We want a six-axis through-arm arc welding robot for fabricators who weld frames and trailer parts in cells they run themselves, two or three shifts a day. They also pay for every repair, so any motor has to be changeable with the arm still standing in the cell, and neither service nor a long shutdown may cost them their taught programs. Payload is 15 kg, with its centre up to 100 mm beyond the tool flange and 50 mm off its axis. Reach is 1,807 mm from the base's turning axis to the wrist's bend axis. A torch cable up to 40 mm thick runs inside the forearm and out through the flange. Plan on 400 robots a year.

The base has to cover the full circle with no dead sector, the forearm should roll at least 150 degrees each way and the flange turn 180 each way. Speeds: 150 deg/s on the three big joints, 300 on the next two, 450 at the flange. Repeatability ±0.1 mm. Keep it under 420 kg, and the forearm under 240 mm wide so it gets into corners. It lives in spatter and grinding dust at 0 to 45 °C. If power fails no joint may sag, and people must be able to free one joint at a time. The three big joints need solid stops that catch a runaway at full speed and load; replacing something afterwards is fine.

It bolts down with four M16 on a 335 mm square. The flange is ISO 9409-1-63-4-M6. A 10 kg wire feeder rides on the elbow on four M8, 60 x 75 mm, and needs two 6 mm air hoses and twelve signal wires there. The 200 V servo controller is a separate cabinet that plugs in at the base. We have turning, milling, gear cutting, grinding, sheet metal, welding, painting and assembly in house, and outside foundries, forges, moulders, heat treaters, printing bureaus and the usual drive and bearing suppliers.

## Design

**What the load asks of each joint**

The payload weighs 15 x 9.81 = 147 N. The bend axis is 192 mm behind the flange, so the load's lever there is √(292² + 50²) = 296 mm, or 44 N m. About the flange's axis it is 147 x 0.05 = 7.4 N m. At the elbow, with the load straight out, the lever is √(1,167² + 250²) = 1,193 mm, or 176 N m. At the shoulder, stretched out, it is 1,953 mm, or 287 N m. The arm's own weight adds more than the payload at both of these joints, so mass above the shoulder matters most.

**Where the reach comes from**

The shoulder stands 150 mm in front of the turning axis and 560 mm up. The lower arm is 760 mm long. The roll axis runs 200 mm above the elbow, and the bend axis lies 875 mm along it. That gives 150 + 760 + √(200² + 875²) = 1,807.6 mm.

The elbow motor could sit at the shoulder and work through a parallel link. Its motor and reducer weigh 15.3 kg, which costs the shoulder 15.3 x 9.81 x 0.76 = 114 N m of its 1,438. That is less trouble than a second set of joints in the spatter, so the drive stays at the elbow.

**A forearm the torch cable can pass through**

The forearm is a fork. The cable enters through a 50 mm guide tube on the roll axis, lies between the beams and leaves through the 50 mm bore of the flange. The wrist is held on both sides, by a reducer in one beam and a thin ball bearing in the other.

Motors directly at the wrist lose on width. Half the wrist (54 mm), the reducer (23 mm) and a 118 mm motor put 195 mm on one side, and with 54 mm on the other that makes 249 mm against 240. So both wrist motors lie across the root of the fork, under the cable, and toothed belts in the beams drive the reducers. Over the covers the forearm measures 210 mm.

**Drives, joint by joint**

The base, shoulder and elbow get cycloidal reducers, whose own bearings carry the next link.

- Base: a 2.5 kW motor through 35 x 80/22 = 127:1 gives 865 N m rated and 2,430 peak. It carries no gravity load.
- Shoulder: 2.5 kW through 141:1 gives 12 x 0.85 x 141 = 1,438 N m. With estimated link masses and the feeder, the stretched arm needs about 1,350.
- Elbow: 1 kW through 135:1 gives 551 N m, against about 430.
- Roll: a strain-wave reducer and a 2:1 gear pair give 33 x 2 x 0.92 = 61 N m, against about 50 for the load and wrist, plus several more for the beams and motors slung under the axis.
- Bend: 52 N m rated. The wrist itself takes about 6, which leaves 46 for a load of 44.
- Flange: 8.8 x 0.93 x 1.33 x 1.5 = 16 N m, against 7.4.

At the motors' top speeds the joints reach their targets: the shoulder at 170 deg/s needs 28.33 x 141 = 3,995 rpm of 4,500, and the bend axis at 340 deg/s needs 5,667 of 6,000.

**Taking the play out of the wrist**

The roll drive stands beside the hollow shaft, and the flange's drive turns a corner, so gears follow both reducers and their play would show at the torch. Each spur wheel is therefore split, and springs push its second half against the other flank. On the roll axis twelve springs of 220 N at 51 mm give 135 N m, just over the drive's peak of 134. On the flange eleven springs of 68 N at 27.5 mm, through the 1.5:1 bevels, give 31 N m against 30. Spring tolerance can exceed both margins, so stiffer springs are needed. The bevels aren't split; they are lapped and shimmed to 0.03 mm.

**Cables through a full turn**

A harness looped outside the base would sweep through spatter. Instead the base reducer is hollow, with a 44 mm bore, and its motor stands 76.5 mm behind the axis. The leads twist between a clamp in the base and one 502 mm higher. Even taken straight that is 180/0.502 = 359 degrees a metre, so we buy leads made for ±360. The forearm's leads take up the roll in a coil of 2.6 turns round the guide tube. Split conduits carry the harness past the shoulder and elbow, so leads can be changed with their plugs on.

Above the head and at the elbow motor the leads would lie open to spatter, and covers there would take the motors' air. So sleeves of silicone-coated glass cloth, which close along their length, go round them. They are 1 mm thick and follow the leads, and like the cable ties they aren't drawn.

**Stopping a runaway**

A fixed lug would leave a dead sector at the base. A swinging dog doesn't: the turning head's pin pushes it over to a buffer at 182 degrees either way. At full speed and reach the arm carries about ½ x 190 x 3.4² = 1,100 J (190 kg m² from estimated masses). The buffer can't absorb that, so the dog lands on an iron cheek and bends. It is soft steel and is then renewed. A motor still driving adds up to 2,430 x 0.297 = 720 J over the 17 degrees from buffer to halt, so the dog must be sized for both.

Bending the dog puts 56 kN on the pin, 9 mm below the head. A seat 30 mm deep would be pressed with 56,000/(24 x 30) x (4 + 6 x 9/30) = 451 N/mm² at its edge, and the head's iron, ordered as grade 450-10, yields at 310. So the seat is 45 mm deep, with a boss on the head above it, and the same sum gives 270. The pin itself bends with about 580 of the 750 N/mm² that its steel bears.

The shoulder's buffers land on ledges of the head, with blows estimated at up to 195 kN. The elbow has two lugs on the lower arm, which meet buffers on a block cast on the casing.

**Iron below, aluminium above**

Base, turning head and lower arm are ductile iron, because their stop faces must yield rather than crack. From the elbow outward the housings are aluminium A356. The elbow's stop block is too and could crack; its stress has to be worked out. At 400 a year these are sand castings with mostly 1 to 1.5 degrees of draft and 3 mm of stock, milled only at their seats; dies for pieces this large and cored wouldn't pay back. The roll bearing and the wrist's support bearing sit 0.04 mm tight in aluminium. From 20 to 45 °C the roll bearing's seat outgrows it by 145 x 25 x 0.0000095 = 0.034 mm, and near 50 °C the grip is gone, so that fit must be reworked.

Shafts, rings and the flange are turned. Spur gears are hobbed, case-hardened and ground. Plates and the dog are laser-cut. Motors, reducers, bearings, seals and connectors are bought, and a gear maker cuts the bevels to our drawing.

**Building and repairing it**

The dog goes on the base first, then the head with its reducer, the base and shoulder motors, and the lower arm. The elbow and forearm are built on the bench. Harness and covers come last.

Each brake sits inside its motor, so the arm is lowered or propped before a motor comes off. An adjustable steel prop with a padded saddle and a strap is to come with the robot, but isn't in the model yet. The joints that still run bring the forearm level and out in front, and the prop goes under its beams, 800 mm from the elbow. There it bears 430/0.8 = 538 N for the elbow and at most 1,350/1.56 = 865 N for the shoulder, and it is bought for 2,000. The joint's brake is freed for a moment, so that the arm settles on the prop before any screw comes out. An elbow that dies fully folded can't be propped so: the prop would stand 150 - 757 + 800 = 193 mm from the turning axis, where the head is.

The prop can't hold a dead shoulder whose lower arm leans back. At 30 degrees the lower arm and what hangs on its end pull backward with (1,350 - 430) x sin 30° = 460 N m, against the forearm's 430 forward, and the arm would tip off the prop. So there the elbow keeps the forearm upright, and the shoulder's brake is freed in short steps until the lower arm's buffer rests on the head's back ledge. Its own weight holds it there without the prop. The big motors draw out with their input gears. For the base motor the leads above it are first held aside. The wrist motors come off on slotted plates under the belt covers. The roll motor leaves with its reducer and pinion, after a taper-nosed pin has lined up the split gear through a port. Each joint has a pair of reamed holes for setting zero. A pin passes through both, except at the flange, where they lie on one radius and need a two-pin gauge. A battery keeps the encoders' positions for about 100 days unpowered (2.4 Ah at 1 mA). Its pack is changed with motor power off but the controller's 5 V supply to the encoders on, so they aren't lost.

**Check against the brief**

- Reach: met, 1,807.6 mm. Payload: met on rated torque at the elbow and the flange. The margins at the shoulder (about 6 %), in roll and at the bend axis (2 N m) are thin and rest on estimated masses, so those three are to be tested.
- Speeds: met, at 195, 170, 175, 340, 340 and 520 deg/s against 150, 300 and 450.
- Two or three shifts a day: not shown; the lives of reducers, belts and leads have to be worked out.
- Turning: met, with ±180 at the base, ±175 in roll and ±200 at the flange.
- Mass: met, 380 kg of 420. Forearm width: met, 210 mm of 240. Torch cable: met, 50 mm bore for 40.
- Floor bolts, feeder, air, signal and controller connections: met (four M16 at 335 mm, four M8 at 60 x 75, two 6 mm hoses, twelve cores, plugs at the base). Tool flange: hole pattern met; tools centre on its 80 mm outside, as the cable's bore leaves no inner register.
- Repeatability: to be tested. The bevels' play alone is 0.03/42 x 50 = 0.036 mm at a point 50 mm off the flange's axis.
- Spatter, dust and temperature: to be tested. Gear rooms have lip seals, the belts are covered, and the leads above the head and at the elbow motor lie in sleeves.
- Power failure: every motor has a brake on its own switched pair, so freeing one joint alone is met. That the brakes hold the loaded arm is to be tested; the shoulder's needs about 1,350/141 = 9.6 N m.
- Motor changes in the cell: met with the arm propped (the prop is still to be added) or resting on its back ledge, though all but the two belt-driven motors open a grease room. Open for a fully folded elbow: how it is held has to be worked out.
- Programs kept: met through a battery change. After a motor change, or if a pack goes flat in a long shutdown, the reamed holes restore zero; how closely is to be tested.
- Runaway stops: to be tested at the base, shoulder and rising elbow, once the dog and the elbow's stop block are sized. The base pin's seat is inspected when the dog is renewed. Missed at the folding elbow: a fast overrun there lays the forearm on the head.
- The folded forearm can also touch the head within the joint ranges. Only the controller's interference limits prevent that.

**What still has to change**

The model below doesn't have the first, third and fourth of these yet, and they hold up its release.

1. Folding elbow: the stop must act earlier, by an angle to be worked out from the energy of forearm and load, with the forearm rolled until a corner points at the head. That costs working room close to the base, and the folded pose for lifting must be balanced anew.
2. Tool flange: can the buyer's torch mounts centre on the outside?
3. Roll bearing fit, gear springs, stop dog and elbow stop block: as above.
4. Prop: to be added, with a way to hold a fully folded elbow.

design.py (build123d, millimetres) builds the pieces and their assembly, and ends with product, the parts list, where each made piece names the folder of its shop programs. Its other words: bodies: what moves as one, the first standing still; joins: how the copies of a body hold; joints: a tree, each at 0 in the pose drawn; stops: copies that meet at the end of a range; couples: gears, screws, belts and cables; followers: pushed along until they touch; springs: their two ends; cables: drawn only; order: each copy with the way it comes from, and how far; show: about six seconds of the product at work; stands: false if it is held, hung or bolted down; mounted: what a wall, door or bench holds; part_of: the larger machine; yearly: how many are made in a year; spec: the ratings, loads, sizes and flows of such a product; drives: what moves each axis; tools: tool points with their payload; tolerances: datums, sizes and fits that matter, by piece. Part 1 of 5:

FILE: design.py
"""Six-axis through-arm arc welding robot: 15 kg payload, 1,807 mm reach. Axes S, L, U, R, B, T."""

from collections import namedtuple
from functools import cache
from math import acos, asin, atan, atan2, copysign, cos, degrees, dist, hypot, pi, radians, sin, sqrt, tan

from build123d import *


# ---------------------------------------------------------------- skeleton
L_OUT, L_UP = 150, 560  # shoulder axis from the S axis and from the floor
LOWER = 760  # shoulder to elbow
R_UP, UPPER = 200, 875  # elbow to roll axis, and along it to the bend axis
FLANGE_X = 192  # bend axis to the flange's face
LEAN, RISE, BEND = 57, 27.5, 59
L_RANGE, U_RANGE = (-100, 155), (-85, 115)
OVERRUN = 1  # L meets its buffers so far outside its range, and so does U as the arm rises

AT_L = Pos(L_OUT, 0, L_UP) * Rot(0, -90 - LEAN, 0)  # lower arm: x along it, z to its back
AT_U = AT_L * Pos(LOWER, 0, 0) * Rot(0, 90 + LEAN - RISE, 0)  # elbow: x along the upper arm
AT_R = AT_U * Pos(0, 0, R_UP)  # upper arm: x on the roll axis
AT_B = AT_R * Pos(UPPER, 0, 0) * Rot(0, BEND, 0)  # wrist: x on the twist axis

# ---------------------------------------------------------------- shop sizes
DRAFT = 1.5
STOCK = 3  # machining stock on castings
PRINT = 25  # length of a core print
SPOT = 2  # depth of a spot face
LEAD_IN = 0.5
EDGE_BREAK = 0.4  # the outlines of milled faces that a hand meets are chamfered so much; the chamfer is left undrawn
PITCH = {3: 0.5, 4: 0.7, 5: 0.8, 6: 1, 8: 1.25, 10: 1.5, 12: 1.75, 16: 2}
CLEAR = {3: 3.4, 4: 4.5, 5: 5.5, 6: 6.6, 8: 9, 10: 11, 12: 13.5, 16: 18}
HEAD = {3: 5.5, 4: 7, 5: 8.5, 6: 10, 8: 13, 10: 16, 12: 18, 16: 24}  # ISO 4762
KEY_AF = {3: 2.5, 4: 3, 5: 4, 6: 5, 8: 6, 10: 8, 12: 10, 16: 14}
FINE = {8: 1, 10: 1, 12: 1.5, 16: 1.5, 25: 1.5}
POINT = 140  # drill point
PIN_POSITION = 0.02  # the zone that a dowel hole's axis lies in
PLAY, WIDE_PLAY = 0.04, 0.12  # a pilot is so much under its seat: up to 100 across, and over
GRIP = 0.02  # a press fit's interference
WARM_GRIP = 0.04  # that of a bearing in aluminium, which is still tight when the robot is warm; the seat is warmed to take the ring
SPIGOT, SQUEEZE = 2, 0.5  # a bearing's clamp ring is centred in the seat, and stands so far off the housing to press on the outer ring
ZERO_PIN, WRIST_PIN = 8, 6

# ---------------------------------------------------------------- bought drives
# A drive's z runs from the reducer's output face toward its motor.
Cycloid = namedtuple("Cycloid", "carrier body flange pcd bolt bolts outer inner screw cup")
BIG_RV = Cycloid(164, 190, 254, 233, 10, 16, 138, 92, 12, 208)  # S and L
SMALL_RV = Cycloid(116, 144, 190, 172, 8, 12, 98, 58, 8, 158)  # U
RV_FLANGE, RV_BACK, RV_LENGTH = 17, 41, 67  # the case flange's two faces, and the far end
RV_PILOT = 4  # the carrier sits so deep in its link: this pilot centres it, and one diamond pin clocks it
Diamond = namedtuple("Diamond", "head height shank length land")  # locating pins, DIN 6321 C
RV_PIN = Diamond(10, 10, 6, 9, 2.5)
BASE_SEAT, BASE_FLOOR, BASE_FACE = 55, 70, 95  # motor base: back of its flange, floor, motor face
INPUT_HUB, INPUT_SEAL = 40, (55, 8)
# The S reducer is hollow: the harness rises through its pipe, and the motor stands behind that and drives its centre gear.
PIPE_D, PIPE_BORE, PIPE_SEAL = 50, 44, (65, 8)
CENTRE_MODULE, CENTRE_TEETH, INPUT_TEETH = 1.5, 80, 22
S_OFFSET = CENTRE_MODULE * (CENTRE_TEETH + INPUT_TEETH) / 2
S_GEARS, S_FLOOR, S_TOP, S_FLANGE_T = (68.5, 81), 83, 100, 20  # the gears' two faces, the motor base's floor and top, and the motor flange on it
S_DRAIN = 58  # old grease leaves through the carrier, so far from the axis
HARNESS_CLAMP, LEAD_CLAMP, COIL_CLAMP = (38, 34), (27, 55), (16, 13)  # cable clamps: bore and height
TWIST_SLEEVE = 40  # PTFE, 0.5 thick, round the harness where it twists

Servo = namedtuple("Servo", "flange spigot pcd bolt shaft reach stator brake encoder")
L_SERVO = Servo(130, 110, 145, 8, 24, 40, 195, 58, 42)  # 2.5 kW
S_SERVO = Servo(100, 95, 115, 6, 24, 40, 165, 46, 34)  # 2.5 kW
U_SERVO = Servo(100, 95, 115, 6, 24, 40, 122, 46, 34)  # 1.0 kW
ARM_SERVO = Servo(60, 50, 70, 5, 14, 25, 68, 28, 22)  # 400 W, R and B
T_SERVO = Servo(60, 50, 70, 5, 14, 25, 50, 28, 22)  # 200 W
KEYS = {14: (5, 9), 24: (8, 15), 30: (8, 18)}  # DIN 6885 by shaft: width, top of the key from the axis
COLLAR = 12.5  # a small motor's shaft shoulder from its face

Wave = namedtuple("Wave", "output body flange start end pcd bolts out_pcd collar")
WAVE_20 = Wave(56, 74, 92, 16, 23, 83, 8, 36, 27.5)  # R and B
WAVE_17 = Wave(46, 62, 80, 7, 23, 71, 6, 32, 28.5)  # T
WAVE_BORE, WAVE_BOSS = 18, 32  # centring bore in the output, and centring boss at the input

# ---------------------------------------------------------------- base
FOOT_H, FOOT_PITCH, EARTH = 24, 335, (-150, -146)
FOOT = [(-225, 90, 20), (-197, 187.5, 22), (-135, 187.5, 30), (-75, 148, 80), (55, 148, 80), (118, 187.5, 30), (192, 187.5, 22), (192, 115, 30), (150, 45, 70)]
PEDESTAL_R, S_FACE = 134, 143  # S_FACE: where the S carrier bears
DECK = 121  # underside of the pedestal's top
TAIL_X, TAIL_H, TAIL_WALL = -372, 144, 15
TAIL = [(TAIL_X - STOCK - 2, 110, 8), (-292, 110, 40), (-262, 134, 30), (-205, 134, 26), (-180, 120, 26), (-108, 120, 24), (-60, 40, 24)]
BOX_X0, BOX_X1, BOX_Y, BOX_Z0, BOX_Z1 = -330, -208, 86, 154, 247
BOX_LUG_X, BOX_LUG_Y, BOX_LUG_H = -285, 100, 10
PLATE_Y, PLATE_Z0, PLATE_Z1, PLATE_T = 100, 10, 142, 4
# The S stop. The stop pin swings a dog against a polyurethane buffer at 182 degrees either way, and 6 degrees later the dog lands on a ductile iron cheek of its own height.
# In a runaway at full speed and reach, 1,100 J, the soft steel dog bends 27 degrees round that cheek with 56 kN on the pin, S halts at 199 degrees, and the dog is renewed.
STOP_D, STOP_OUT = 24, 14  # the stop pin, and how far it stands out under the skirt
STOP_SEAT, STOP_SCREW, STOP_WELL = 45, (6, 60), 6.5  # its bored seat takes the blow, and the screw sunk in its end only keeps it from dropping out
STOP_R, DOG_X, DOG_Z, DOG_T, DOG_TOP, DOG_ROOF = 180, -300, 193, 20, 214, 164  # the pin's circle; the dog's pivot, underside and thickness; the cheeks' top, and the roof of the hollow under them
DOG_W, DOG_NECK, DOG_TIP, DOG_PIN = 34, 76, (150, 0, 10), (20, 40, 16)  # it tapers from its neck, where it bends; the pin's shoulder and thread
DOG_SWING, DOG_LAND, S_BUFFER, S_BUFFER_LEVER = 15, 21, (26, 20), 30  # its angles at the buffer and at the cheek
S_ZERO = Rot(0, 0, 160) * Pos(184, 0, 0)

# ---------------------------------------------------------------- turning head
SKIRT_R, SKIRT_Z0, SKIRT_Z1 = 198, 217, 260
DRUM_R, DRUM_Y, L_FACE = 147, -136, -143  # L_FACE: where the lower arm bears on the L carrier
HEAD_WALL, HEAD_FLOOR = 20, 268
TRUNK = [(255, -158, 160, 160), (293, -158, 165, 150), (331, -165, 181, 139), (369, -178, 204, 128), (407, -193, 229, 118), (445, -203, 251, 111), (483, -205, 268, 108)]  # z, back, front, far side
TRUNK_NEAR = -130
EYE, EYE_Z = (-178, -100), 485
DRUM_EYE = (100, 24, 672)  # the second eye; slung by both in the transport pose, L -57 and U -85, the robot hangs upright
HEAD_PLUGS, PLUG_Y = [(165, 398), (5, 482)], -132  # their holes are blind, as S and L are greased through the motor bases
RECESS_Z = 253  # the roof of the recess under the skirt
STOP_BRIDGE = 44  # so wide a bridge crosses that recess behind the stop pin's seat
ZERO_X0, ZERO_X1, ZERO_Z, ZERO_W, ZERO_H = 108, 186, 700, 30, 40  # the L axis is zeroed on this block
HARNESS_BOX = [(-108, 299, 20), (91, 293, 14), (91, 368, 14), (2, 413, 24), (-46, 416, 14), (-60, 398, 14), (-106, 398, 14)]
HARNESS_Y0, HARNESS_Y1, HARNESS_EAR, LEDGE_Y = -139, -250, 9, -183
LEDGE_FACES = [(-19, 19), (-28, 24)]  # the L stop's back and front ledge: how far each face reaches to the two sides of its buffer
FRONT_LEDGE_X, BACK_LEDGE = 98, (-148, 332)  # their heels lie deep behind the blow, the front one between the harness box's ears
CONDUIT, CONDUIT_BORE = 42, 36
FAN, FAN_T, FAN_HOLES, FAN_OFF, FAN_TILT = 140, 25, 124.5, 74, 14
DRUM_BACK, FAN_ANGLE = 12, (25, 4)

# ---------------------------------------------------------------- lower arm
LOWER_OUTLINE = [(0, 0, 106), (115, -135, -55), (590, -275, -195), (LOWER, 0, 94), (610, 255, -195), (190, 37, 65), (90, 168, -75)]
LOWER_PARTING, LOWER_NEAR, LOWER_WALL = -151, -235, 16
ROOF_X0, ROOF_X1 = 205, 552
L_DISH, U_DISH, U_FACE = -175, -150, -128  # floors of the two hubs; U_FACE bears on the U carrier
DISH_STEP = 4  # the elbow's hub is a round floor, a step below the channel's
BUFFER, BUFFER_Y, FRONT_BUFFER_X, BACK_BUFFER_X = (30, 10), -166, 215, 308

# ---------------------------------------------------------------- elbow and roll axis
CASING_Y0, CASING_Y1, CASING_R = -121, 48, 108
CASING_BACK, CASING_FRONT, GEAR_ROOM_X, GEAR_ROOM_END = 190, 251, 204, 224  # the roll bearing's shoulder, in front of the gears' room, is 10 thick
NECK, NECK_X = [(-117, 60, 10), (47, 60, 10), (47, 80, 30), (100, 156, 30), (100, 190, 10), (-106, 196, 10), (-117, 104, 30)], 228  # y, z, radius: it carries the roll housing on the whole width of the box
NECK_RIBS = (-70, -8)  # inside the box, under the neck
COVER_BACK, COVER_CREASE, COVER_WALL = 26, 112, 5
COVER_RIM = [(-114, 111, 28), (124, 111, 50), (124, 326, 40), (-114, 318, 28)]  # y, z, radius
COVER_WAIST = [(-107, 114, 25), (121, 114, 47), (121, 323, 37), (-107, 313, 25)]  # behind the crease, where the near side steps in
COVER_END = [(-52, 160, 24), (108, 156, 36), (114, 316, 34), (-102, 311, 20)]
# The U stop. At each end of the range a lug of the lower arm squeezes a polyurethane buffer against a block that is cast on the casing. After a runaway the buffer is renewed.
# The fold buffer is short and is met right at the end of the range, as the upper arm is then close to the head's drum
FOLD_BUFFER, RISE_BUFFER, U_STUD = (20, 10), (20, 30), (6, 18)
U_BUFFER_Y, LUG_HIT = -131.5, 15  # a buffer's middle meets its lug so far from the tip
U_BLOCK = [(-36, -89, 10), (24, -116, 16), (58, -116, 16), (101, -90, 16), (113, -44, 10), (70, -50, 10)]  # its boss runs out into the hub's wall
U_BLOCK_H, U_BLOCK_R, U_BLOCK_FACES, STOP_BOSS = 20, 101, (11, 20), 42  # its height, its inside radius, how far each face reaches inward of its buffer, and the depth of its boss
FEEDER_Z, FEEDER_X, FEEDER_Y = 110, (-55, 5), (-50, 25)  # four M8 behind the roll bore take a wire feeder of up to 10 kg
ROLL_MODULE, ROLL_TEETH, PINION_TEETH, ROLL_WIDTH, ROLL_SPLIT = 2, 64, 32, 16, 7  # the split is the scissor half's share of the width
R_DRIVE_ANGLE = 45  # the pinion stands over the roll axis, toward the far side
R_DRIVE_Y, R_DRIVE_UP = (ROLL_MODULE * (ROLL_TEETH + PINION_TEETH) / 2 * f(radians(R_DRIVE_ANGLE)) for f in (sin, cos))
ROLL_GEAR_X = CASING_BACK + WAVE_20.start
ROLL_BEARING = (110, 145, 15)  # crossed rollers
ROLL_SEAL, SLEEVE_SEAL = (120, 140, 10), (85, 100, 8)
RING_D, RING_T, RING_PCD, RING_BOLTS = 208, 14, 164, 12
ROOT_X, ROOT_PILOT, ROOT_PILOT_D, ROOT_WALL = 268, 3, 116, 24
BORE = 50  # the torch cable's way through R and T
GUIDE_D, GUIDE_END, GUIDE_SEAT, ROLL_BORE, ROOT_PCD = 54, 53, 16, 78, 67  # the guide tube's ends are turned, and its stock size fits nothing
BUSH_D, BUSH_FLANGE, BUSH_T, BUSH_PCD = 58, 78, 5, 69  # the guide tube's rear bush
NOTCH_W = 32  # the wrist's leads lie in a lined notch beside the guide tube, and their plugs pass through the bore before that goes in
SMALL_LEAD, U_LEAD = 6, 9  # the leads of U run outside the cover, in a thicker sheath
POST_AF, POST_LENGTH, POST_R, POST_ANGLE = 10, 100, 77, 35  # the post that holds the still end of the wrist leads' coil stands so far from the roll axis, toward the near side

# ---------------------------------------------------------------- upper arm
BEAM = [(335, -54, 60), (605, 72, 200), (UPPER, 0, 58), (560, 399, -400)]
SLOT_Y, POCKET_Y, PAD_Y, RIM_Y, COVER_Y = 62, 68, 69, 86, 105
SLOT_X, TROUGH_Z, HOOD_X = 622, -28, 457
HOOD = [(ROOT_X + 12, 76, 85, 26), (HOOD_X - 12, 76, 79, 26), (HOOD_X - 6, 80, 79, 26), (HOOD_X, 80, 79, 26), (505, 75, 56, 18), (575, 74, 33, 10), (640, 74, 28, 9), (720, 73, 16, 8)]  # x, half width, top, edge
ARM_WALL, BEAM_SWELL = 7, 1.5  # the draft swells the beams' outline so much at the parting
WEB = [(722, -78, 7), (772, 8, 7)]  # a rib inside each beam
COVER_SCREWS = [(283, -54), (345, -2), (450, -6), (560, -9), (690, 12), (805, 35), (810, -66), (715, -92), (590, -119), (434, -111)]
BELT_PITCH, PULLEY_TEETH, BELT_WIDTH = 5, 24, 9  # HTD 5M
B_BELT, T_BELT, MOTOR_Z = 900, 1125, -68
PULLEY_D = round(PULLEY_TEETH * BELT_PITCH / pi - 1.14, 1)
PULLEY_W, PULLEY_RIM, DISC_T = 13, 1.5, 2
B_MOTOR_X, T_MOTOR_X = (UPPER - sqrt(((belt - PULLEY_TEETH * BELT_PITCH) / 2) ** 2 - MOTOR_Z ** 2) for belt in (B_BELT, T_BELT))
MOTOR_PLATE, MOTOR_PLATE_SCREWS = (98, 64, 5), [(u, v) for u in (-41, 41) for v in (-18, 18)]

# ---------------------------------------------------------------- wrist
CHEEK_R, CHEEK_Y, GAP_NEAR, GAP_FAR, GEAR_COVER_T = 52, 54, -36, 27, 6
BARREL_R, BARREL_X0, BARREL_X1, COLLAR_R, COLLAR_X = 57, 77, 170, 63, 150
TWIST_MODULE, DRIVER_TEETH, IDLER_TEETH, TWIST_Y, TWIST_WIDTH, TWIST_SPLIT = 1.5, 36, 48, 45, 8, 4
BEVEL_MODULE, BEVEL_PINION, BEVEL_RING, BEVEL_WIDTH = 2, 28, 42, 8
PIN_X, PIN_D, PIN_END = TWIST_MODULE * (DRIVER_TEETH + IDLER_TEETH) / 2, 12, 10
FLANGE_BEARING, FLANGE_SEAL, SPACER = (70, 90, 10), (75, 90, 8), 22  # two 71814, back to back
PRELOAD, SHIM = 0.02, 0.5  # the inner spacer is so much shorter than the outer, and the shim sets the bevel ring
NOSE_SEAL, NOSE_SEAL_X = (55, 63, 5), BARREL_X0 + 2  # it closes the gears' room behind the flange
SUPPORT_BEARING, SUPPORT_Y, SUPPORT_MOUTH = (80, 100, 10), 64, 81  # 6816; its outer ring lies between a shoulder and a snap ring
SUPPORT_RING, SUPPORT_GROOVE = (92.3, 102.3, 2.5), 2.7  # SB 100
CAP_D, CAP_T, CAP_PCD, FLANGE_D = 120, 12, 104, 80
CAP_SEAT, CAP_FLOOR, BEVEL_ROOM = 47, GAP_FAR + 3, 21.5  # the end cap passes 2 clear of the twist wheel and stops on a floor; the depth of the bevel pinion's room
B_PIN, B_PIN_PCD = Diamond(6, 7, 4, 6, 1), 44  # it clocks the B reducer's output, which its pilot centres

# ---------------------------------------------------------------- scissor gears
# The spur stages follow their reducers, so each wheel is split: springs turn its scissor half against the other flank of the pinion, harder than the drive can push.
# Before a pinion goes in, a taper-nosed pin is screwed through the winding port: it draws a hole in each half into line, and the teeth with them. A plug then takes its place.
BACKLASH, BEVEL_BACKLASH = 0.1, 0.015  # a tooth is so much thin
Spring = namedtuple("Spring", "wire outer coils free fitted radius count places")
ROLL_SPRING = Spring(1.8, 9, 3.25, 15, 12.5, 51, 12, 12)  # 220 N each, 135 N m on R
TWIST_SPRING = Spring(1, 5, 3.5, 10, 8.5, 27.5, 11, 12)  # 68 N each, 31 N m on T; the winding hole takes the last place
ROLL_WINDER, TWIST_WINDER = (5, 57), (4, TWIST_SPRING.radius)  # the winding holes: size, and radius across the wheel from its pinion, with the axis at zero
WINDING_PLUG = (8, 6)


# ================================================================ places
def up(x, y, z):
    return Pos(x, y, z)


def down(x, y, z):
    return Pos(x, y, z) * Rot(180, 0, 0)


def near(x, y, z):
    return Pos(x, y, z) * Rot(90, 0, 0)


def far(x, y, z):
    return Pos(x, y, z) * Rot(-90, 0, 0)


def front(x, y, z):
    return Pos(x, y, z) * Rot(0, 90, 0)


def rear(x, y, z):
    return Pos(x, y, z) * Rot(0, -90, 0)


def spin(angle):
    return Rot(0, 0, angle)


def ring(place, pcd, count, start=0):
    return [place * Rot(0, 0, start + 360 * k / count) * Pos(pcd / 2, 0, 0) for k in range(count)]


def clusters(place, rv, start=0):
    """A carrier's twelve screws: three clusters between its three cranks."""
    spread = degrees((HEAD[rv.screw] + 3) / (rv.outer / 2))
    return [p for turn in (-spread, 0, spread) for p in ring(place, rv.outer, 3, start + turn)] + ring(place, rv.inner, 3, start)


def carrier_pin(place, rv, start=0):
    """Between two clusters; its x points away from the axis."""
    return ring(place, rv.outer, 1, start + 36)


def lifted(places, height):
    return [p * Pos(0, 0, height) for p in places]


def turned_over(places, height=0):
    return [p * down(0, 0, height) for p in places]


# ================================================================ outlines
def rounded(corners):
    """The corner circles (u, v, r) of a polygon that runs anticlockwise; r is negative at a hollow corner."""
    circles = []
    for a, (u, v, r), b in zip(corners[-1:] + corners, corners, corners[1:] + corners):
        p, q = Vector(a[0] - u, a[1] - v).normalized(), Vector(b[0] - u, b[1] - v).normalized()
        centre = Vector(u, v) + (p + q) * (r / abs(q.cross(p).Z))
        circles.append((centre.X, centre.Y, copysign(r, q.cross(p).Z)))
    return circles


def oblong(u0, u1, v0, v1, r):
    return rounded([(u0, v0, r), (u1, v0, r), (u1, v1, r), (u0, v1, r)])


def plan(half):
    """An outline that is even about the x axis, from its +y half listed from back to front."""
    return rounded([(x, -y, r) for x, y, r in half] + half[::-1])


def upright(half):
    """An outline that is even about the upright axis, from its right half listed from the bottom up."""
    return rounded(half + [(-u, v, r) for u, v, r in half[::-1]])


def shrunk(circles, by):
    return [(u, v, r - by) for u, v, r in circles]


def arcs_of(circles):
    """For each circle the start, middle and end of its arc in a band laid round all of them."""
    pairs = zip(circles, circles[1:] + circles[:1])
    normals = [atan2(b[1] - a[1], b[0] - a[0]) - acos((a[2] - b[2]) / dist(a[:2], b[:2])) for a, b in pairs]
    arcs = []
    for (u, v, r), first, last in zip(circles, normals[-1:] + normals, normals):
        sweep = (last - first) % (2 * pi) if r > 0 else -((first - last) % (2 * pi))
        arcs.append([(u + r * cos(first + sweep * k), v + r * sin(first + sweep * k)) for k in (0, 0.5, 1)])
    return arcs


def band(circles, plane=Plane.XY):
    """The wire of straight lines and arcs round the circles."""
    if len(circles) == 1:
        (u, v, r), = circles
        return Wire.make_circle(r, plane.shift_origin(plane.from_local_coords((u, v))))
    arcs = [[plane.from_local_coords(p) for p in arc] for arc in arcs_of(circles)]
    return Wire([e for a, b in zip(arcs, arcs[1:] + arcs) for e in (Edge.make_three_point_arc(*a), Edge.make_line(a[2], b[0]))])


def slab(circles, plane, length, edge=0, draft=DRAFT):
    """The outline drawn out of the plane with draft, its far edge rounded."""
    end = plane.offset(length)
    solid = Solid.make_loft([band(circles, plane), band(shrunk(circles, abs(length) * tan(radians(draft))), end)], ruled=True)
    return solid.fillet(edge, [e for e in solid.edges() if abs(end.to_local_coords(e @ 0.3).Z) < 1e-4]) if edge else solid


def side(y):
    """The plane of a side view (x, z); its normal points to -y."""
    return Plane.XZ.offset(-y)


def across(x):
    """The plane of an end view (y, z)."""
    return Plane.YZ.offset(x)


def level(z):
    return Plane.XY.offset(z)


def profile(*points):
    """Half a section about the z axis, from (r, z) or (r, z, chamfer)."""
    return Face(Wire.make_polygon([(r, 0, z) for r, z in chamfered(points)]))


def chamfered(points):
    out = []
    for a, p, b in zip(points[-1:] + points, points, points[1:] + points):
        out += [tuple(p[k] + (q[k] - p[k]) * p[2] / dist(p[:2], q[:2]) for k in (0, 1)) for q in (a, b)] if len(p) > 2 else [p]
    return out


def spun(*points):
    return Solid.revolve(profile(*points), 360, Axis.Z)


def rod(d, z0, z1):
    return Solid.make_cylinder(d / 2, z1 - z0, level(z0))


def block(x0, x1, y0, y1, z0, z1):
    return Solid.make_box(x1 - x0, y1 - y0, z1 - z0, Plane((x0, y0, z0)))


def bowl(rows, wall=0):
    """The head's trunk through level sections (z, back, front, far side): flat on the near side, round on the far one, with draft from y = 0."""
    slope = tan(radians(DRAFT + 0.5))
    outline = lambda x0, x1, y: rounded([(x0 - slope * TRUNK_NEAR, TRUNK_NEAR, 70), (x1 + slope * TRUNK_NEAR, TRUNK_NEAR, 70), (x1, 0, 100),
                                         (x1 - slope * y, y, 0.9 * y), (x0 + slope * y, y, 0.9 * y), (x0, 0, 100)])
    return Solid.make_loft([band(shrunk(outline(*sizes), wall), level(z)) for z, *sizes in rows])


def blend(part, other, radius, keep=lambda middle: True):
    """Joins a body to the part that is being built, and fillets the line where they meet."""
    before = part.part
    add(other)
    meets = lambda edge: before.distance_to(edge @ 0.5) < 1e-3 and other.distance_to(edge @ 0.5) < 1e-3
    fillet([e for e in new_edges(before, other, combined=part.part) if keep(e @ 0.5) and meets(e)], radius)


# ================================================================ machined features
# Each place has its z pointing out of the metal. Kinds: drill, tap, fine (a fine thread), ream, fit (reamed to the bottom, in a jig),
# flat (counterbore or spot face), seat (H7 with a lead-in), groove (for a snap ring), sink (countersunk hole), pocket and face (size is an outline; a face is cleared above its place).
Cut = namedtuple("Cut", "kind places size depth")


def pitch_of(kind, d):
    return (FINE if kind == "fine" else PITCH)[d]


def tap_drill(kind, d, depth):
    return d - pitch_of(kind, d), depth + 3 * pitch_of(kind, d)


def drill_shape(d, depth):
    return [(d / 2, -depth), (0, -depth - d / 2 / tan(radians(POINT / 2)))]


def cutter(cut):
    kind, _, d, depth = cut
    if kind in ("face", "pocket"):
        return Solid.extrude(Face(band(d, level(0 if kind == "face" else -depth))), (0, 0, depth + (kind == "pocket")))
    if kind in ("tap", "fine"):
        core, deep = tap_drill(kind, d, depth)
        return spun((0, 0), (d / 2, 0), (d / 2, -depth), (core / 2, -depth), *drill_shape(core, deep))
    if kind == "seat":
        return spun((0, 0), (d / 2 + LEAD_IN, 0), (d / 2, -LEAD_IN), (d / 2, -depth), (0, -depth))
    if kind == "sink":
        return spun((0, 0), (1.15 * d, 0), (CLEAR[d] / 2, CLEAR[d] / 2 - 1.15 * d), *drill_shape(CLEAR[d], depth))
    if kind == "ream":
        return spun((0, 0), (d / 2, 0), (d / 2, -depth), (d / 2 - 0.1, -depth), *drill_shape(d - 0.2, depth + 1))
    return spun((0, 0), (d / 2, 0), *(drill_shape(d, depth) if kind in ("drill", "fit") else [(d / 2, -depth), (0, -depth)]))


def machine(cuts):
    """Takes the features from the part that is being built."""
    tools = [(cutter(cut), cut.places) for cut in cuts.values()]
    add([tool.moved(place) for tool, places in tools for place in places], mode=Mode.SUBTRACT)


def disc(d):
    return [(0, 0, d / 2)]


# ================================================================ drives in their links
S_DRIVE = up(0, 0, S_FACE)
L_DRIVE = far(L_OUT, L_FACE, L_UP) * Rot(0, 0, 180)  # in the head
U_DRIVE = far(0, U_FACE, 0) * Rot(0, 0, 180)  # in the casing
R_DRIVE = rear(ROLL_GEAR_X, R_DRIVE_Y, R_UP + R_DRIVE_UP)  # in the casing
B_DRIVE = near(UPPER, -CHEEK_Y, 0)  # in the upper arm
T_DRIVE = far(0, TWIST_Y + TWIST_WIDTH, 0)  # in the wrist
L_CLUSTERS, U_CLUSTERS = -LEAN, 0  # the carriers' clusters in the lower arm
S_MOTOR = up(-S_OFFSET, 0, S_TOP)  # the motor flange, in the S drive


def case_ring(rv, place):
    return ring(place, rv.pcd, rv.bolts, 180 / rv.bolts)


def wave_ring(wave, place):
    return ring(place, wave.pcd, wave.bolts, 180 / wave.bolts)


# ================================================================ base
FOOT_HOLES = [(u * FOOT_PITCH / 2, v * FOOT_PITCH / 2) for u in (-1, 1) for v in (-1, 1)]
PLATE_SCREWS = [(y, z) for y in (-92, -34, 34, 92) for z in (PLATE_Z0 + 8, PLATE_Z1 - 8)]
BOX_PAD = oblong(BOX_X0 - 2, BOX_X1 + 2, -BOX_Y - 2, BOX_Y + 2, 10)
BASE_CLAMP = down(-90, -27, 92) * Rot(0, 0, -90)  # the harness twists between this clamp and the one on the drum
DOG_AT = up(DOG_X, 0, DOG_Z)
DOG_BOSS, DOG_SHELF = plan([(-319, 50, 8), (-299, 73, 8), (-239, 73, 8), (-220, 50, 8)]), oblong(-240, -160, -48, 48, 18)
DOG_CHEEK = [tuple((DOG_AT * Rot(0, 0, DOG_LAND) * Pos(along, DOG_W / 2)).position)[:2] for along in (48, DOG_NECK + 4)]
DOG_ROOM = plan([(BOX_X0 - 5, 54, 11), (DOG_CHEEK[0][0], 54, 11), (*DOG_CHEEK[0], 3), (*DOG_CHEEK[1], 12), (-195, 94, 11), (-145, 94, 11)])
S_BUFFERS = [DOG_AT * Rot(0, 0, way * DOG_SWING) * Pos(S_BUFFER_LEVER, way * (DOG_W + S_BUFFER[0]) / 2) for way in (-1, 1)]
DOG_PIN_Z = DOG_Z + DOG_T + 0.2 - DOG_PIN[1]  # the pin's shoulder stands in a bored seat, which takes the blow off its thread
BOX_SOLE = plan([(BOX_X0 - 16, 122, 9), (BOX_X1 + 12, 122, 9), (BOX_X1 + 12, 54, 9), (-220, 54, 9), (-238, 75.5, 9), (-300, 75.5, 9), (-321, 51, 9)])
MOUTH, DRAIN = 62, far(0, PEDESTAL_R - 5, 132)
BASE_CUTS = {
    "sole": Cut("face", [down(0, 0, 0)], oblong(TAIL_X - 20, 215, -215, 215, 45), STOCK + 1),
    "carrier screw seats": Cut("face", [down(0, 0, DECK)], disc(162), STOCK + 1),
    "carrier screws": Cut("drill", clusters(S_DRIVE, BIG_RV), CLEAR[12], S_FACE - DECK + STOCK + 1),
    "dowels": Cut("ream", [down(x, y, 0) for x, y in ((135, -168), (135, 168))], 12, 16),
    "pedestal": Cut("face", [up(0, 0, S_FACE + RV_PILOT)], disc(2 * PEDESTAL_R + 2), STOCK + 4),
    "carrier pilot": Cut("seat", [up(0, 0, S_FACE + RV_PILOT)], BIG_RV.carrier, RV_PILOT),
    "carrier dowel": Cut("ream", turned_over(carrier_pin(down(0, 0, S_FACE), BIG_RV)), RV_PIN.shank, RV_PIN.length + 1),
    "harness way": Cut("flat", [S_DRIVE], PIPE_D, S_FACE - DECK + STOCK + 1),
    "drain well": Cut("drill", [S_DRIVE * Pos(0, S_DRAIN)], 8, 14),
    "drain seat": Cut("flat", lifted([DRAIN], 4), 18, 4),
    "drain": Cut("fine", [DRAIN], 10, 10),
    "drain way": Cut("drill", [DRAIN], 7, DRAIN.position.Y - S_DRAIN),
    "dog room": Cut("face", [up(0, 0, DOG_Z)], DOG_ROOM, DOG_TOP - DOG_Z + 1),
    "dog pin seat": Cut("seat", [DOG_AT], DOG_PIN[0], DOG_Z - DOG_PIN_Z),
    "dog pin": Cut("tap", [up(DOG_X, 0, DOG_PIN_Z)], DOG_PIN[2], 26),
    "buffers": Cut("tap", S_BUFFERS, 10, 18),
    "zero hole": Cut("ream", [S_ZERO * up(0, 0, DOG_Z)], ZERO_PIN, 14),
    "box pad": Cut("face", [up(0, 0, BOX_Z0)], BOX_SOLE, STOCK + 1),
    "clamp screw": Cut("tap", [BASE_CLAMP], 6, 12),
    "box screws": Cut("tap", [up(BOX_LUG_X, y, BOX_Z0) for y in (-BOX_LUG_Y, BOX_LUG_Y)], 8, 14),
    "bolt seats": Cut("flat", [up(x, y, FOOT_H + 1) for x, y in FOOT_HOLES], 32, 1 + SPOT),
    "floor bolts": Cut("drill", [up(x, y, FOOT_H) for x, y in FOOT_HOLES], CLEAR[16], FOOT_H + 1),
    "earth seat": Cut("flat", [up(*EARTH, FOOT_H + 2)], 16, 2 + SPOT),
    "earth screw": Cut("tap", [up(*EARTH, FOOT_H - SPOT)], 8, 14),
    "plate face": Cut("face", [Plane.YZ.location * down(0, 0, TAIL_X)], oblong(-125, 125, -165, 15, 45), STOCK + 5),
    "plate screws": Cut("tap", [rear(TAIL_X, y, z) for y, z in PLATE_SCREWS], 5, 11),
}


@cache
def base_skin():
    with BuildPart() as root:  # the blend between the tail and the foot
        add([block(TAIL_X - 50, 0, -200, 200, 0, FOOT_H - 0.3), slab(shrunk(plan(TAIL), 0.3), level(-STOCK), TAIL_H + STOCK, draft=1)])
        fillet([e for e in root.edges() if abs((e @ 0.5).Z - FOOT_H + 0.3) < 1e-3 and TAIL_X - 20 < (e @ 0.5).X < -20 and abs((e @ 0.5).Y) < 150], 16)
        add(slab(shrunk(plan(FOOT), 5), level(FOOT_H - 2), 20), mode=Mode.INTERSECT)
    with BuildPart() as skin:
        add(slab(plan(FOOT), level(-STOCK), FOOT_H + STOCK, 4))
        add(slab(disc(2 * PEDESTAL_R + 2), level(-STOCK), S_FACE + RV_PILOT + 2 * STOCK, 6))
        add(slab(plan(TAIL), level(-STOCK), TAIL_H + STOCK, 6, 1))
        fillet([e for e in skin.edges() if abs((e @ 0.5).Z - FOOT_H) < 1e-3 and abs(hypot((e @ 0.5).X, (e @ 0.5).Y) - PEDESTAL_R) < 2], 12)
        add(root.part)
        add(slab(BOX_PAD, level(TAIL_H - 4), BOX_Z0 + STOCK - TAIL_H + 4))
        add(slab(DOG_BOSS, level(TAIL_H - 4), DOG_TOP - TAIL_H + 4))
        add([slab(boss, level(TAIL_H - 4), DOG_Z + STOCK - TAIL_H + 4) for boss in (DOG_SHELF, [(-178, 34, 14), (*tuple(S_ZERO.position)[:2], 12)])])
        add([slab([(x, way * y, 10)], level(TAIL_H - 4), 11, 3) for x, y in ((-131, 85), (-226, 108)) for way in (1, -1)])  # bosses on the tail's shoulders
        add([slab(oblong(TAIL_X + 8, BOX_X0 + 8, y - 9, y + 9, 6), level(TAIL_H - 10), BOX_Z0 - TAIL_H + 8, 3) for y in (-92, 92)])  # and pads behind the box
        add(slab([(BOX_LUG_X, -BOX_LUG_Y + 4, 14), (BOX_LUG_X, BOX_LUG_Y - 4, 14)], level(TAIL_H - 10), BOX_Z0 + STOCK - TAIL_H + 10))
    return skin.part


@cache
def base_cores():
    """The hollows under the pedestal, in the tail and under the stop, with their prints."""
    with BuildPart() as core:
        add([slab(hollow, level(TAIL_H - TAIL_WALL - 12), DOG_ROOF - TAIL_H + TAIL_WALL + 12, 6) for hollow in (oblong(-305, -236, -54, 54, 12), oblong(-260, -176, -33, 33, 12))])
        add(slab([(DOG_X - 12, 0, 19), (DOG_X, 0, 19)], level(DOG_ROOF + 1), TAIL_H - TAIL_WALL - DOG_ROOF - 15), mode=Mode.SUBTRACT)  # the pin's boss
        add(slab(disc(206), level(-STOCK), DECK, 12))
        add(slab(disc(206), level(-STOCK), -30, draft=5))
        add(slab(oblong(-90, 90, TAIL_WALL, TAIL_H - TAIL_WALL, 14), across(TAIL_X + 18), 215, 10, 0))
        add(slab(oblong(-50, 50, TAIL_WALL + 8, 100, 14), across(-160), 80, 0, 0))
        add(slab(oblong(-82, 82, 27, 125, 12), across(TAIL_X - 12), 40, 0, 0))
        add(slab(oblong(TAIL_X - 50, TAIL_X - STOCK, -88, 88, 10), level(-STOCK), 134) - base_skin())
        add(slab([(*tuple(BASE_CLAMP.position)[:2], 11), (-112, -36, 13)], level(DECK + 10), BASE_CLAMP.position.Z - DECK - 10), mode=Mode.SUBTRACT)
    return [core.part]


def make_base():
    with BuildPart() as base:
        add(base_skin())
        add(base_cores(), mode=Mode.SUBTRACT)
        machine(BASE_CUTS)
    return base.part


LID_SCREWS = [(x, y) for x in (BOX_X0 + 10, BOX_X1 - 10) for y in (-BOX_Y + 10, BOX_Y - 10)]
CABLE_BOX_CUTS = {
    "sole": Cut("face", [down(0, 0, BOX_Z0)], oblong(BOX_X0 - 12, BOX_X1 + 12, -125, 125, 45), STOCK + 1),
    "lug screws": Cut("drill", turned_over(BASE_CUTS["box screws"].places), CLEAR[8], BOX_LUG_H + 1),
    "rim": Cut("face", [up(0, 0, BOX_Z1)], oblong(BOX_X0 - 12, BOX_X1 + 12, -100, 100, 45), STOCK + 1),
    "lid screws": Cut("tap", [up(x, y, BOX_Z1) for x, y in LID_SCREWS], 5, 11),
}


@cache
def cable_box_skin():
    height = BOX_Z1 - BOX_Z0 + 2 * STOCK
    with BuildPart() as skin:
        add(slab(oblong(BOX_X0 - 1, BOX_X1 + 1, -BOX_Y - 1, BOX_Y + 1, 9), level(BOX_Z0 - STOCK), height, draft=1))
        add(slab([(BOX_LUG_X, -BOX_LUG_Y, 11), (BOX_LUG_X, BOX_LUG_Y, 11)], level(BOX_Z0 - STOCK), BOX_LUG_H + STOCK, 2))
        room = plan([(BOX_X0 + 6, 60, 4), (BOX_X0 + 17, 68, 6), (BOX_X0 + 26, 80, 4), (BOX_X1 - 26, 80, 4), (BOX_X1 - 17, 69, 6), (BOX_X1 - 6, 66, 4)])
        add(slab(room, level(BOX_Z1 + STOCK), -height, draft=1), mode=Mode.SUBTRACT)
        mouth = upright([(MOUTH, BOX_Z0 - 20, 12), (MOUTH + 2.5, BOX_Z1 + 30, 12)])  # the dog reaches out here
        add(slab(mouth, across(BOX_X1 - 14), 20, draft=0), mode=Mode.SUBTRACT)
    return skin.part


def make_cable_box():
    with BuildPart() as box:
        add(cable_box_skin())
        machine(CABLE_BOX_CUTS)
    return box.part


# ================================================================ turning head
S_SEAT, L_SEAT = S_FACE + BASE_SEAT, L_FACE + BASE_SEAT
HARNESS_EARS = [(102, 295), (102, 364), (-119, 318)]
HARNESS_PAD = rounded([(-133, 297, 22), (116, 283, 16), (116, 374, 20), (2, 417, 30), (-108, 404, 14), (-108, 361, 6), (-133, 361, 12)])
HARNESS_FACE = rounded([(-146, 294, 12), (128, 280, 12), (128, 308, 12), (100, 308, 6), (100, 352, 6), (128, 352, 12), (128, 376, 12), (2, 421, 30),
                        (-116, 407, 12), (-116, 333, 6), (-146, 333, 12)])  # the pad is faced round the ledges
FAN_AT = up(L_OUT, DRUM_BACK, L_UP) * Rot(0, -FAN_TILT, 0) * Pos(FAN_OFF + FAN_T, 0, 0)  # the corner of the fan's bracket
BRACKET_SCREWS = [far(15, 0, z) for z in (-40, 40)]
ZERO_SCREWS = [(x, DRUM_Y + ZERO_W / 2) for x in (158, 174)]
ZERO_DOWELS, L_ZERO = [(x, DRUM_Y + ZERO_W / 2) for x in (124, 142)], (166, ZERO_Z + ZERO_H / 2)
HEAD_CLAMP = near(-14, HARNESS_Y0, 348) * Rot(0, 0, -90)  # in the harness box
DRUM_CLAMP = far(27, DRUM_BACK, L_UP) * Rot(0, 0, 180)  # it holds the whole harness upright over the S reducer's pipe
RIM_CLAMP = up(-45, 97, EYE_Z - 9) * Rot(0, 0, 110)  # for the L motor's power lead
SPARE_THREAD = up(225, -78, 684)
STOP_AT = down(STOP_R, 0, SKIRT_Z0)
HEAD_CUTS = {
    "S seat": Cut("face", [down(0, 0, S_SEAT)], disc(BIG_RV.flange + 12), STOCK + 1),
    "S pilot": Cut("seat", [down(0, 0, S_SEAT)], BIG_RV.cup, 44),
    "S case screws": Cut("tap", case_ring(BIG_RV, down(0, 0, S_SEAT)), 10, 20),
    "stop seat": Cut("seat", [STOP_AT], STOP_D, STOP_SEAT),
    "stop screw": Cut("tap", lifted([STOP_AT], -STOP_SEAT), STOP_SCREW[0], 9),
    "zero hole": Cut("ream", [S_ZERO * down(0, 0, SKIRT_Z0)], ZERO_PIN, 48),
    "clamp screw": Cut("tap", [HEAD_CLAMP], 6, 12),
    "drum face": Cut("face", [near(L_OUT, DRUM_Y, L_UP)], disc(2 * DRUM_R + 2), STOCK + 1),
    "L well": Cut("flat", [near(L_OUT, DRUM_Y, L_UP)], BIG_RV.flange + 6, L_SEAT - DRUM_Y),
    "L pilot": Cut("seat", [near(L_OUT, L_SEAT, L_UP)], BIG_RV.cup, 44),
    "L case screws": Cut("tap", case_ring(BIG_RV, near(L_OUT, L_SEAT, L_UP)), 10, 20),
    "harness pad": Cut("face", [near(0, HARNESS_Y0, 0)], HARNESS_FACE, STOCK + 1),
    "harness box screws": Cut("tap", [near(x, HARNESS_Y0, z) for x, z in HARNESS_EARS], 6, 13),
    "plug seats": Cut("flat", [near(x, PLUG_Y - 1 - SPOT, z) for x, z in HEAD_PLUGS], 22, 1 + SPOT),
    "plugs": Cut("fine", [near(x, PLUG_Y, z) for x, z in HEAD_PLUGS], 12, 12),
    "bracket seat": Cut("face", [FAN_AT * far(0, 0, 0)], oblong(-12, FAN_ANGLE[0] + 30, -FAN / 2 - 25, FAN / 2 + 25, 11), SPOT + 1),
    "bracket screws": Cut("tap", [FAN_AT * p for p in BRACKET_SCREWS], 5, 11),
    "drum eye seat": Cut("face", [far(*DRUM_EYE)], disc(44), STOCK + 1),
    "drum eye": Cut("tap", [far(*DRUM_EYE)], 16, 30),
    "drum clamp seat": Cut("face", [DRUM_CLAMP], disc(54), SPOT + 1),
    "drum clamp screw": Cut("tap", [DRUM_CLAMP], 6, 12),
    "eye seat": Cut("face", [up(*EYE, EYE_Z)], disc(44), 16),
    "eye": Cut("tap", [up(*EYE, EYE_Z)], 16, 30),
    "spare seat": Cut("flat", lifted([SPARE_THREAD], 10), 12, 10),
    "spare thread": Cut("tap", [SPARE_THREAD], 6, 10),
    "rim clamp seat": Cut("face", [RIM_CLAMP], disc(40), 8),
    "rim clamp screw": Cut("tap", [RIM_CLAMP], 6, 12),
    "block seat": Cut("face", [up(0, DRUM_Y, ZERO_Z)], oblong(ZERO_X0 - 14, ZERO_X1 + 14, -14, ZERO_W + 1, 9), 10),
    "block screws": Cut("tap", [up(x, y, ZERO_Z) for x, y in ZERO_SCREWS], 5, 14),
    "block dowels": Cut("ream", [up(x, y, ZERO_Z) for x, y in ZERO_DOWELS], 5, 6),
}


@cache
def drum():
    with BuildPart() as part:
        add(slab([(L_OUT, L_UP, DRUM_R + 2)], side(0), -DRUM_Y + STOCK, 5))
        add(slab([(L_OUT, L_UP, DRUM_R + 2)], side(0), -DRUM_BACK - SPOT, 6))
    return part.part


def flank(k, x):
    """On the lower arm's straight flank after its circle k: x points out of the metal, and z to the near side."""
    (x0, z0), (x1, z1) = arcs_of(LOWER_OUTLINE)[k][2], arcs_of(LOWER_OUTLINE)[k + 1][0]
    return near(x, LOWER_PARTING, z0 + (z1 - z0) * (x - x0) / (x1 - x0)) * Rot(0, 0, degrees(atan2(z1 - z0, x1 - x0)) - 90)


FLANKS = [flank(4, BACK_BUFFER_X), flank(1, FRONT_BUFFER_X)]

LEDGES = [Pos(L_OUT, 0, L_UP) * Rot(0, end + way * OVERRUN - 90, 0) * place * Pos(BUFFER[1], 0, LOWER_PARTING) for end, way, place in zip(L_RANGE, (-1, 1), FLANKS)]  # where the buffers land


@cache
def head_skin():
    rim = TRUNK[-1][0]
    with BuildPart() as skin:
        revolve(profile((0, S_SEAT - STOCK), (BIG_RV.flange / 2, S_SEAT - STOCK), (BIG_RV.flange / 2 + 1, SKIRT_Z0), (SKIRT_R, SKIRT_Z0), (SKIRT_R, SKIRT_Z1), (110, SKIRT_Z1 + 16), (0, SKIRT_Z1 + 16)), Axis.Z)
        fillet([e for e in skin.edges().filter_by(GeomType.CIRCLE) if e.radius > SKIRT_R - 1], 5)
        roof = slab(rounded([(-200, rim - 8, 1), (0, rim - 1, 5), (200, rim - 8, 1), (0, rim + 60, 1)]), across(-300), 600, draft=0)
        blend(skin, bowl(TRUNK) - roof, 10)
        add(drum())
        add(slab(rounded([(-150, 452, 10), (120, 440, 10), (20, 590, 10), (-40, 556, 14), (-104, 488, 30), (-150, 486, 10)]), side(0), 1 - TRUNK_NEAR, 5))  # web from the eye to the drum
        add(slab(rounded([(-168, 378, 20), (-112, 378, 6), (-112, 490, 12), (-210, 490, 16), (-210, 448, 30)]), side(0), 2 - TRUNK_NEAR, 9))  # the near eye's boss
        add(slab(rounded([(-170, 414, 5), (-144, 414, 5), (-156, 448, 6), (-188, 448, 6)]), side(TRUNK_NEAR - 3), -16, 3, 5), mode=Mode.SUBTRACT)
        fillet(skin.edges(Select.NEW).filter_by_position(Axis.Y, TRUNK_NEAR - 2.01, TRUNK_NEAR - 1.99), 1.5)  # the lip of its recess
        add(slab([(DRUM_EYE[0], DRUM_EYE[2], 20)], side(0), -DRUM_EYE[1] - STOCK))
        add(slab(HARNESS_PAD, side(-95), -HARNESS_Y0 + STOCK - 95))
        (a, b), (c, d) = ([(ledge * Pos(LOWER_PARTING * tan(radians(DRAFT)), v)).position for v in face] for ledge, face in zip(LEDGES, LEDGE_FACES))  # each ledge's face lies square to its buffer
        add(slab(rounded([(*BACK_LEDGE, 9), (b.X, BACK_LEDGE[1], 9), (b.X, b.Z, 9), (a.X, a.Z, 9)]), side(0), -LEDGE_Y, 3))
        add(slab(rounded([(FRONT_LEDGE_X, d.Z, 9), (d.X, d.Z, 9), (c.X, c.Z, 9), (FRONT_LEDGE_X, c.Z, 9)]), side(0), -LEDGE_Y, 3))
        add([slab([(x, z, 18)], side(-90), -PLUG_Y + SPOT - 90, 3) for x, z in HEAD_PLUGS])
        add([slab([(214, 392, 17), (180, 404, 17)], side(0), reach, 4) for reach in (12, -46)])  # boss for the transport bracket
        add([slab(oblong(STOP_R - 30, STOP_R + 15, 245, 282, 6), side(0), way * 20, 3) for way in (1, -1)])  # boss over the stop pin's seat
    return skin.part


@cache
def head_cores():
    """The trunk's room for the S motor with the recess under the skirt, and the drum's bore."""
    rows = TRUNK + [(TRUNK[-1][0] + 38 * k, *TRUNK[-1][1:]) for k in (1, 2, 3)]
    with BuildPart() as trunk:
        add(bowl(rows, HEAD_WALL))
        split(bisect_by=level(HEAD_FLOOR))
        add(spun((0, 400), (8, 400), (24, 445), (24, EYE_Z + STOCK, 3), (0, EYE_Z + STOCK)).moved(Pos(*EYE)), mode=Mode.SUBTRACT)
        add(drum(), mode=Mode.SUBTRACT)
        seat, cup = S_SEAT - STOCK, BIG_RV.cup / 2 - STOCK
        revolve(profile((0, 160), (SKIRT_R - 5, 160), (SKIRT_R - 5, SKIRT_Z0), (171, SKIRT_Z0), (171, RECESS_Z, 6), (150, RECESS_Z, 6), (144, SKIRT_Z0), (BIG_RV.flange / 2 + 1, SKIRT_Z0), (BIG_RV.flange / 2, seat),
                        (cup, seat), (cup, S_SEAT + 40), (110, S_SEAT + 48), (110, HEAD_FLOOR + 4), (0, HEAD_FLOOR + 4)), Axis.Z)
        add(block(BIG_RV.flange / 2, STOP_R, -STOP_BRIDGE / 2, STOP_BRIDGE / 2, SKIRT_Z0, SKIRT_Z1), mode=Mode.SUBTRACT)
        fillet(trunk.edges(Select.NEW).filter_by_position(Axis.Z, SKIRT_Z0 + 1, SKIRT_Z1), 5)
        add(slab(oblong(-S_OFFSET - 55, -20, -55, 55, 8), level(S_FACE + S_TOP - 4), 70, draft=0))  # for the motor's flange
        add(slab(oblong(-92, -26, 308, 368, 20), side(-70), 95))  # the harness goes on into the harness box
    with BuildPart() as bore:
        seat = L_SEAT - STOCK
        add(spun((0, -175), (125, -175), (BIG_RV.flange / 2, DRUM_Y - STOCK), (BIG_RV.flange / 2, seat), (cup, seat), (cup, seat + 36), (126, seat + 44), (126, -14, 8), (106, -4), (104, 130), (0, 130)).moved(far(L_OUT, 0, L_UP)))
    return [(trunk.part - bore.part).solids().sort_by(SortBy.VOLUME)[-1], bore.part]


def make_head():
    with BuildPart() as head:
        add(head_skin())
        add(head_cores(), mode=Mode.SUBTRACT)
        machine(HEAD_CUTS)
    return head.part


ZERO_BLOCK_CUTS = {"screws": Cut("drill", [up(x, y, ZERO_Z + ZERO_H) for x, y in ZERO_SCREWS], CLEAR[5], ZERO_H + 1),
                   "screw wells": Cut("flat", [up(x, y, ZERO_Z + ZERO_H) for x, y in ZERO_SCREWS], 10, SPOT),
                   "dowels": Cut("ream", [down(x, y, ZERO_Z) for x, y in ZERO_DOWELS], 5, 7),
                   "zero hole": Cut("ream", [near(L_ZERO[0], DRUM_Y, L_ZERO[1])], ZERO_PIN, 9)}


def make_zero_block():
    with BuildPart() as bar:
        with BuildSketch(across(ZERO_X0)), Locations((DRUM_Y + ZERO_W / 2, ZERO_Z + ZERO_H / 2)):
            RectangleRounded(ZERO_W, ZERO_H, 3)
        extrude(amount=ZERO_X1 - ZERO_X0)
        machine(ZERO_BLOCK_CUTS)
    return bar.part


FAN_CENTRE = front(0, FAN_ANGLE[1] + 1 + FAN / 2, 0)
FAN_SCREWS = [FAN_CENTRE * Pos(way * FAN_HOLES / 2, -FAN_HOLES / 2, FAN_ANGLE[1]) for way in (1, -1)]
FAN_BRACKET_CUTS = {"screws": Cut("drill", lifted(BRACKET_SCREWS, FAN_ANGLE[1]), CLEAR[5], FAN_ANGLE[1] + 1), "fan screws": Cut("tap", FAN_SCREWS, 4, FAN_ANGLE[1] + 2)}


def make_fan_bracket():
    leg, wall = FAN_ANGLE
    with BuildPart() as bracket:
        with BuildSketch(level(-FAN / 2)):
            Polygon((0, 0), (leg, 0), (leg, wall), (wall, wall), (wall, leg), (0, leg), align=None)
        extrude(amount=FAN)
        machine(FAN_BRACKET_CUTS)
    return bracket.part


SLOPE = degrees(atan2(HARNESS_BOX[3][1] - HARNESS_BOX[2][1], HARNESS_BOX[2][0] - HARNESS_BOX[3][0]))
OUTLET = Pos(HARNESS_BOX[2][0], -216, HARNESS_BOX[2][1]) * Rot(0, SLOPE, 0) * Pos(-40, 0, -3)  # the conduit's seat on the box's slope
OUTLET_SCREWS = [(-38, -12), (-38, 12), (0, 36)]
HARNESS_BOX_CUTS = {
    "rim": Cut("face", [far(0, HARNESS_Y0, 0)], oblong(-150, 135, -435, -275, 45), STOCK + 1),
    "ear screws": Cut("drill", turned_over(HEAD_CUTS["harness box screws"].places), CLEAR[6], HARNESS_EAR + 1),
    "outlet face": Cut("face", [OUTLET], oblong(-62, 46, -44, 48, 11), 8),
    "outlet": Cut("flat", [OUTLET], CONDUIT_BORE, 12),
    "outlet screws": Cut("tap", [OUTLET * Pos(u, v) for u, v in OUTLET_SCREWS], 5, 12),
}


@cache
def harness_box_skin():
    rim, depth = HARNESS_Y0 + STOCK, HARNESS_Y0 + STOCK - HARNESS_Y1
    with BuildPart() as skin:
        add(slab(shrunk(rounded(HARNESS_BOX), -1), side(rim), depth, 7, 1))
        for x, z in HARNESS_EARS:
            add(slab([(x, z, 10), (x - copysign(18, x), z, 12)], side(rim), HARNESS_EAR + STOCK, 2))
        add(slab([(HARNESS_BOX[1][0] + 2, 326, 5), (HARNESS_BOX[1][0] - 1.5, 326, 6)], side(rim), depth - 9, 2, 1))  # rib across the front
    return skin.part


@cache
def harness_box_cores():
    room, rim = shrunk(rounded(HARNESS_BOX), 6), HARNESS_Y0 + STOCK
    with BuildPart() as core:
        add([slab(room, side(rim), rim - HARNESS_Y1 - 7, 4, 1), slab(room, side(rim), -PRINT, draft=5)])
        add([slab(oblong(-55, 6, -50, 50, 4), Plane(OUTLET).offset(-8), 30, draft=0) - rod(CONDUIT_BORE - 2 * STOCK, -30, 30).moved(OUTLET)], mode=Mode.SUBTRACT)  # pad under the conduit's flange
    return [core.part]


def make_harness_box():
    with BuildPart() as box:
        add(harness_box_skin())
        add(harness_box_cores(), mode=Mode.SUBTRACT)
        machine(HARNESS_BOX_CUTS)
    return box.part


# ================================================================ lower arm
CLIPS, CLIP_TURNS, TUNNEL_Y = [(ROOF_X0 + 35, -10), (ROOF_X1 - 35, -18)], (3, 18), -153  # the conduits' ends on the tunnel's floor
L_PORT, U_PORT = (-25, 38), (19, 34)  # grease goes in here, and along a channel to the carrier's middle
GREASE_PORTS = [near(L_PORT[0], L_DISH + SPOT, L_PORT[1]), near(LOWER + U_PORT[0], U_DISH + SPOT, U_PORT[1])]
BUFFERS = [place * Rot(0, -DRAFT, 0) * front(0, 0, LOWER_PARTING - BUFFER_Y) for place in FLANKS]
LUG, LUG_Y, U_ZERO = [(85, 6, 4), (124, 20, 4), (117, 46, 4), (74, 44, 4)], -125, (98, 27)  # the lug that stops U as the arm rises, from the elbow's axis, and its pin hole
BACK_LUG = [(24, 84, 4), (4, 126, 4), (-22, 126, 4), (-22, 84, 4)]  # and the one that stops it as the arm folds
LOWER_CUTS = {
    "L hub": Cut("face", [far(0, L_FACE + RV_PILOT, 0)], disc(262), STOCK + 1),
    "L pilot": Cut("seat", [far(0, L_FACE + RV_PILOT, 0)], BIG_RV.carrier, RV_PILOT),
    "U hub": Cut("face", [far(LOWER, U_FACE + RV_PILOT, 0)], disc(216), STOCK + 1),
    "U pilot": Cut("seat", [far(LOWER, U_FACE + RV_PILOT, 0)], SMALL_RV.carrier, RV_PILOT),
    "L dowel": Cut("fit", turned_over(carrier_pin(near(0, L_FACE, 0), BIG_RV, L_CLUSTERS)), RV_PIN.shank, RV_PIN.length + 1),
    "U dowel": Cut("fit", turned_over(carrier_pin(near(LOWER, U_FACE, 0), SMALL_RV, U_CLUSTERS)), RV_PIN.shank, RV_PIN.length + 1),
    "L zero hole": Cut("fit", [far(L_ZERO[1] - L_UP, LOWER_PARTING + 8, L_OUT - L_ZERO[0])], ZERO_PIN, 22),
    "U zero hole": Cut("fit", [far(LOWER + U_ZERO[0], LUG_Y, U_ZERO[1])], WRIST_PIN, 30),
    "buffers": Cut("tap", BUFFERS, 8, 11),
    "L channel": Cut("pocket", [far(0, L_FACE, 0)], [(0, 0, 7), (L_PORT[0], -L_PORT[1], 7)], 2),
    "U channel": Cut("pocket", [far(LOWER, U_FACE, 0)], [(0, 0, 7), (U_PORT[0], -U_PORT[1], 7)], 2),
    "L screw seats": Cut("flat", clusters(near(0, L_DISH - 3, 0), BIG_RV, L_CLUSTERS), 20, 3 + SPOT),
    "L screws": Cut("drill", clusters(near(0, L_DISH + SPOT, 0), BIG_RV, L_CLUSTERS), CLEAR[12], 36),
    "U screw seats": Cut("flat", clusters(near(LOWER, U_DISH - 3, 0), SMALL_RV, U_CLUSTERS), 15, 3 + SPOT),
    "U screws": Cut("drill", clusters(near(LOWER, U_DISH + SPOT, 0), SMALL_RV, U_CLUSTERS), CLEAR[8], 26),
    "grease seats": Cut("flat", lifted(GREASE_PORTS, 3 + SPOT), 20, 3 + SPOT),
    "grease ports": Cut("fine", GREASE_PORTS, 10, 10),
    "grease ways": Cut("drill", GREASE_PORTS, 6, 36),
    "clip screw seats": Cut("flat", [far(x, LOWER_PARTING + 9, z) for x, z in CLIPS], 12, 1 + SPOT),
    "clip screws": Cut("drill", [far(x, LOWER_PARTING + 8 - SPOT, z) for x, z in CLIPS], CLEAR[6], 11),
}


RIM_BOSSES = [(106 * cos(radians(a)), 106 * sin(radians(a))) for a in (-82, 200, 176)]


def along_arm(corners):
    """A shape seen from the lower arm's front (x, y), through its whole width."""
    return slab(rounded(corners), level(-160), 320, draft=0)
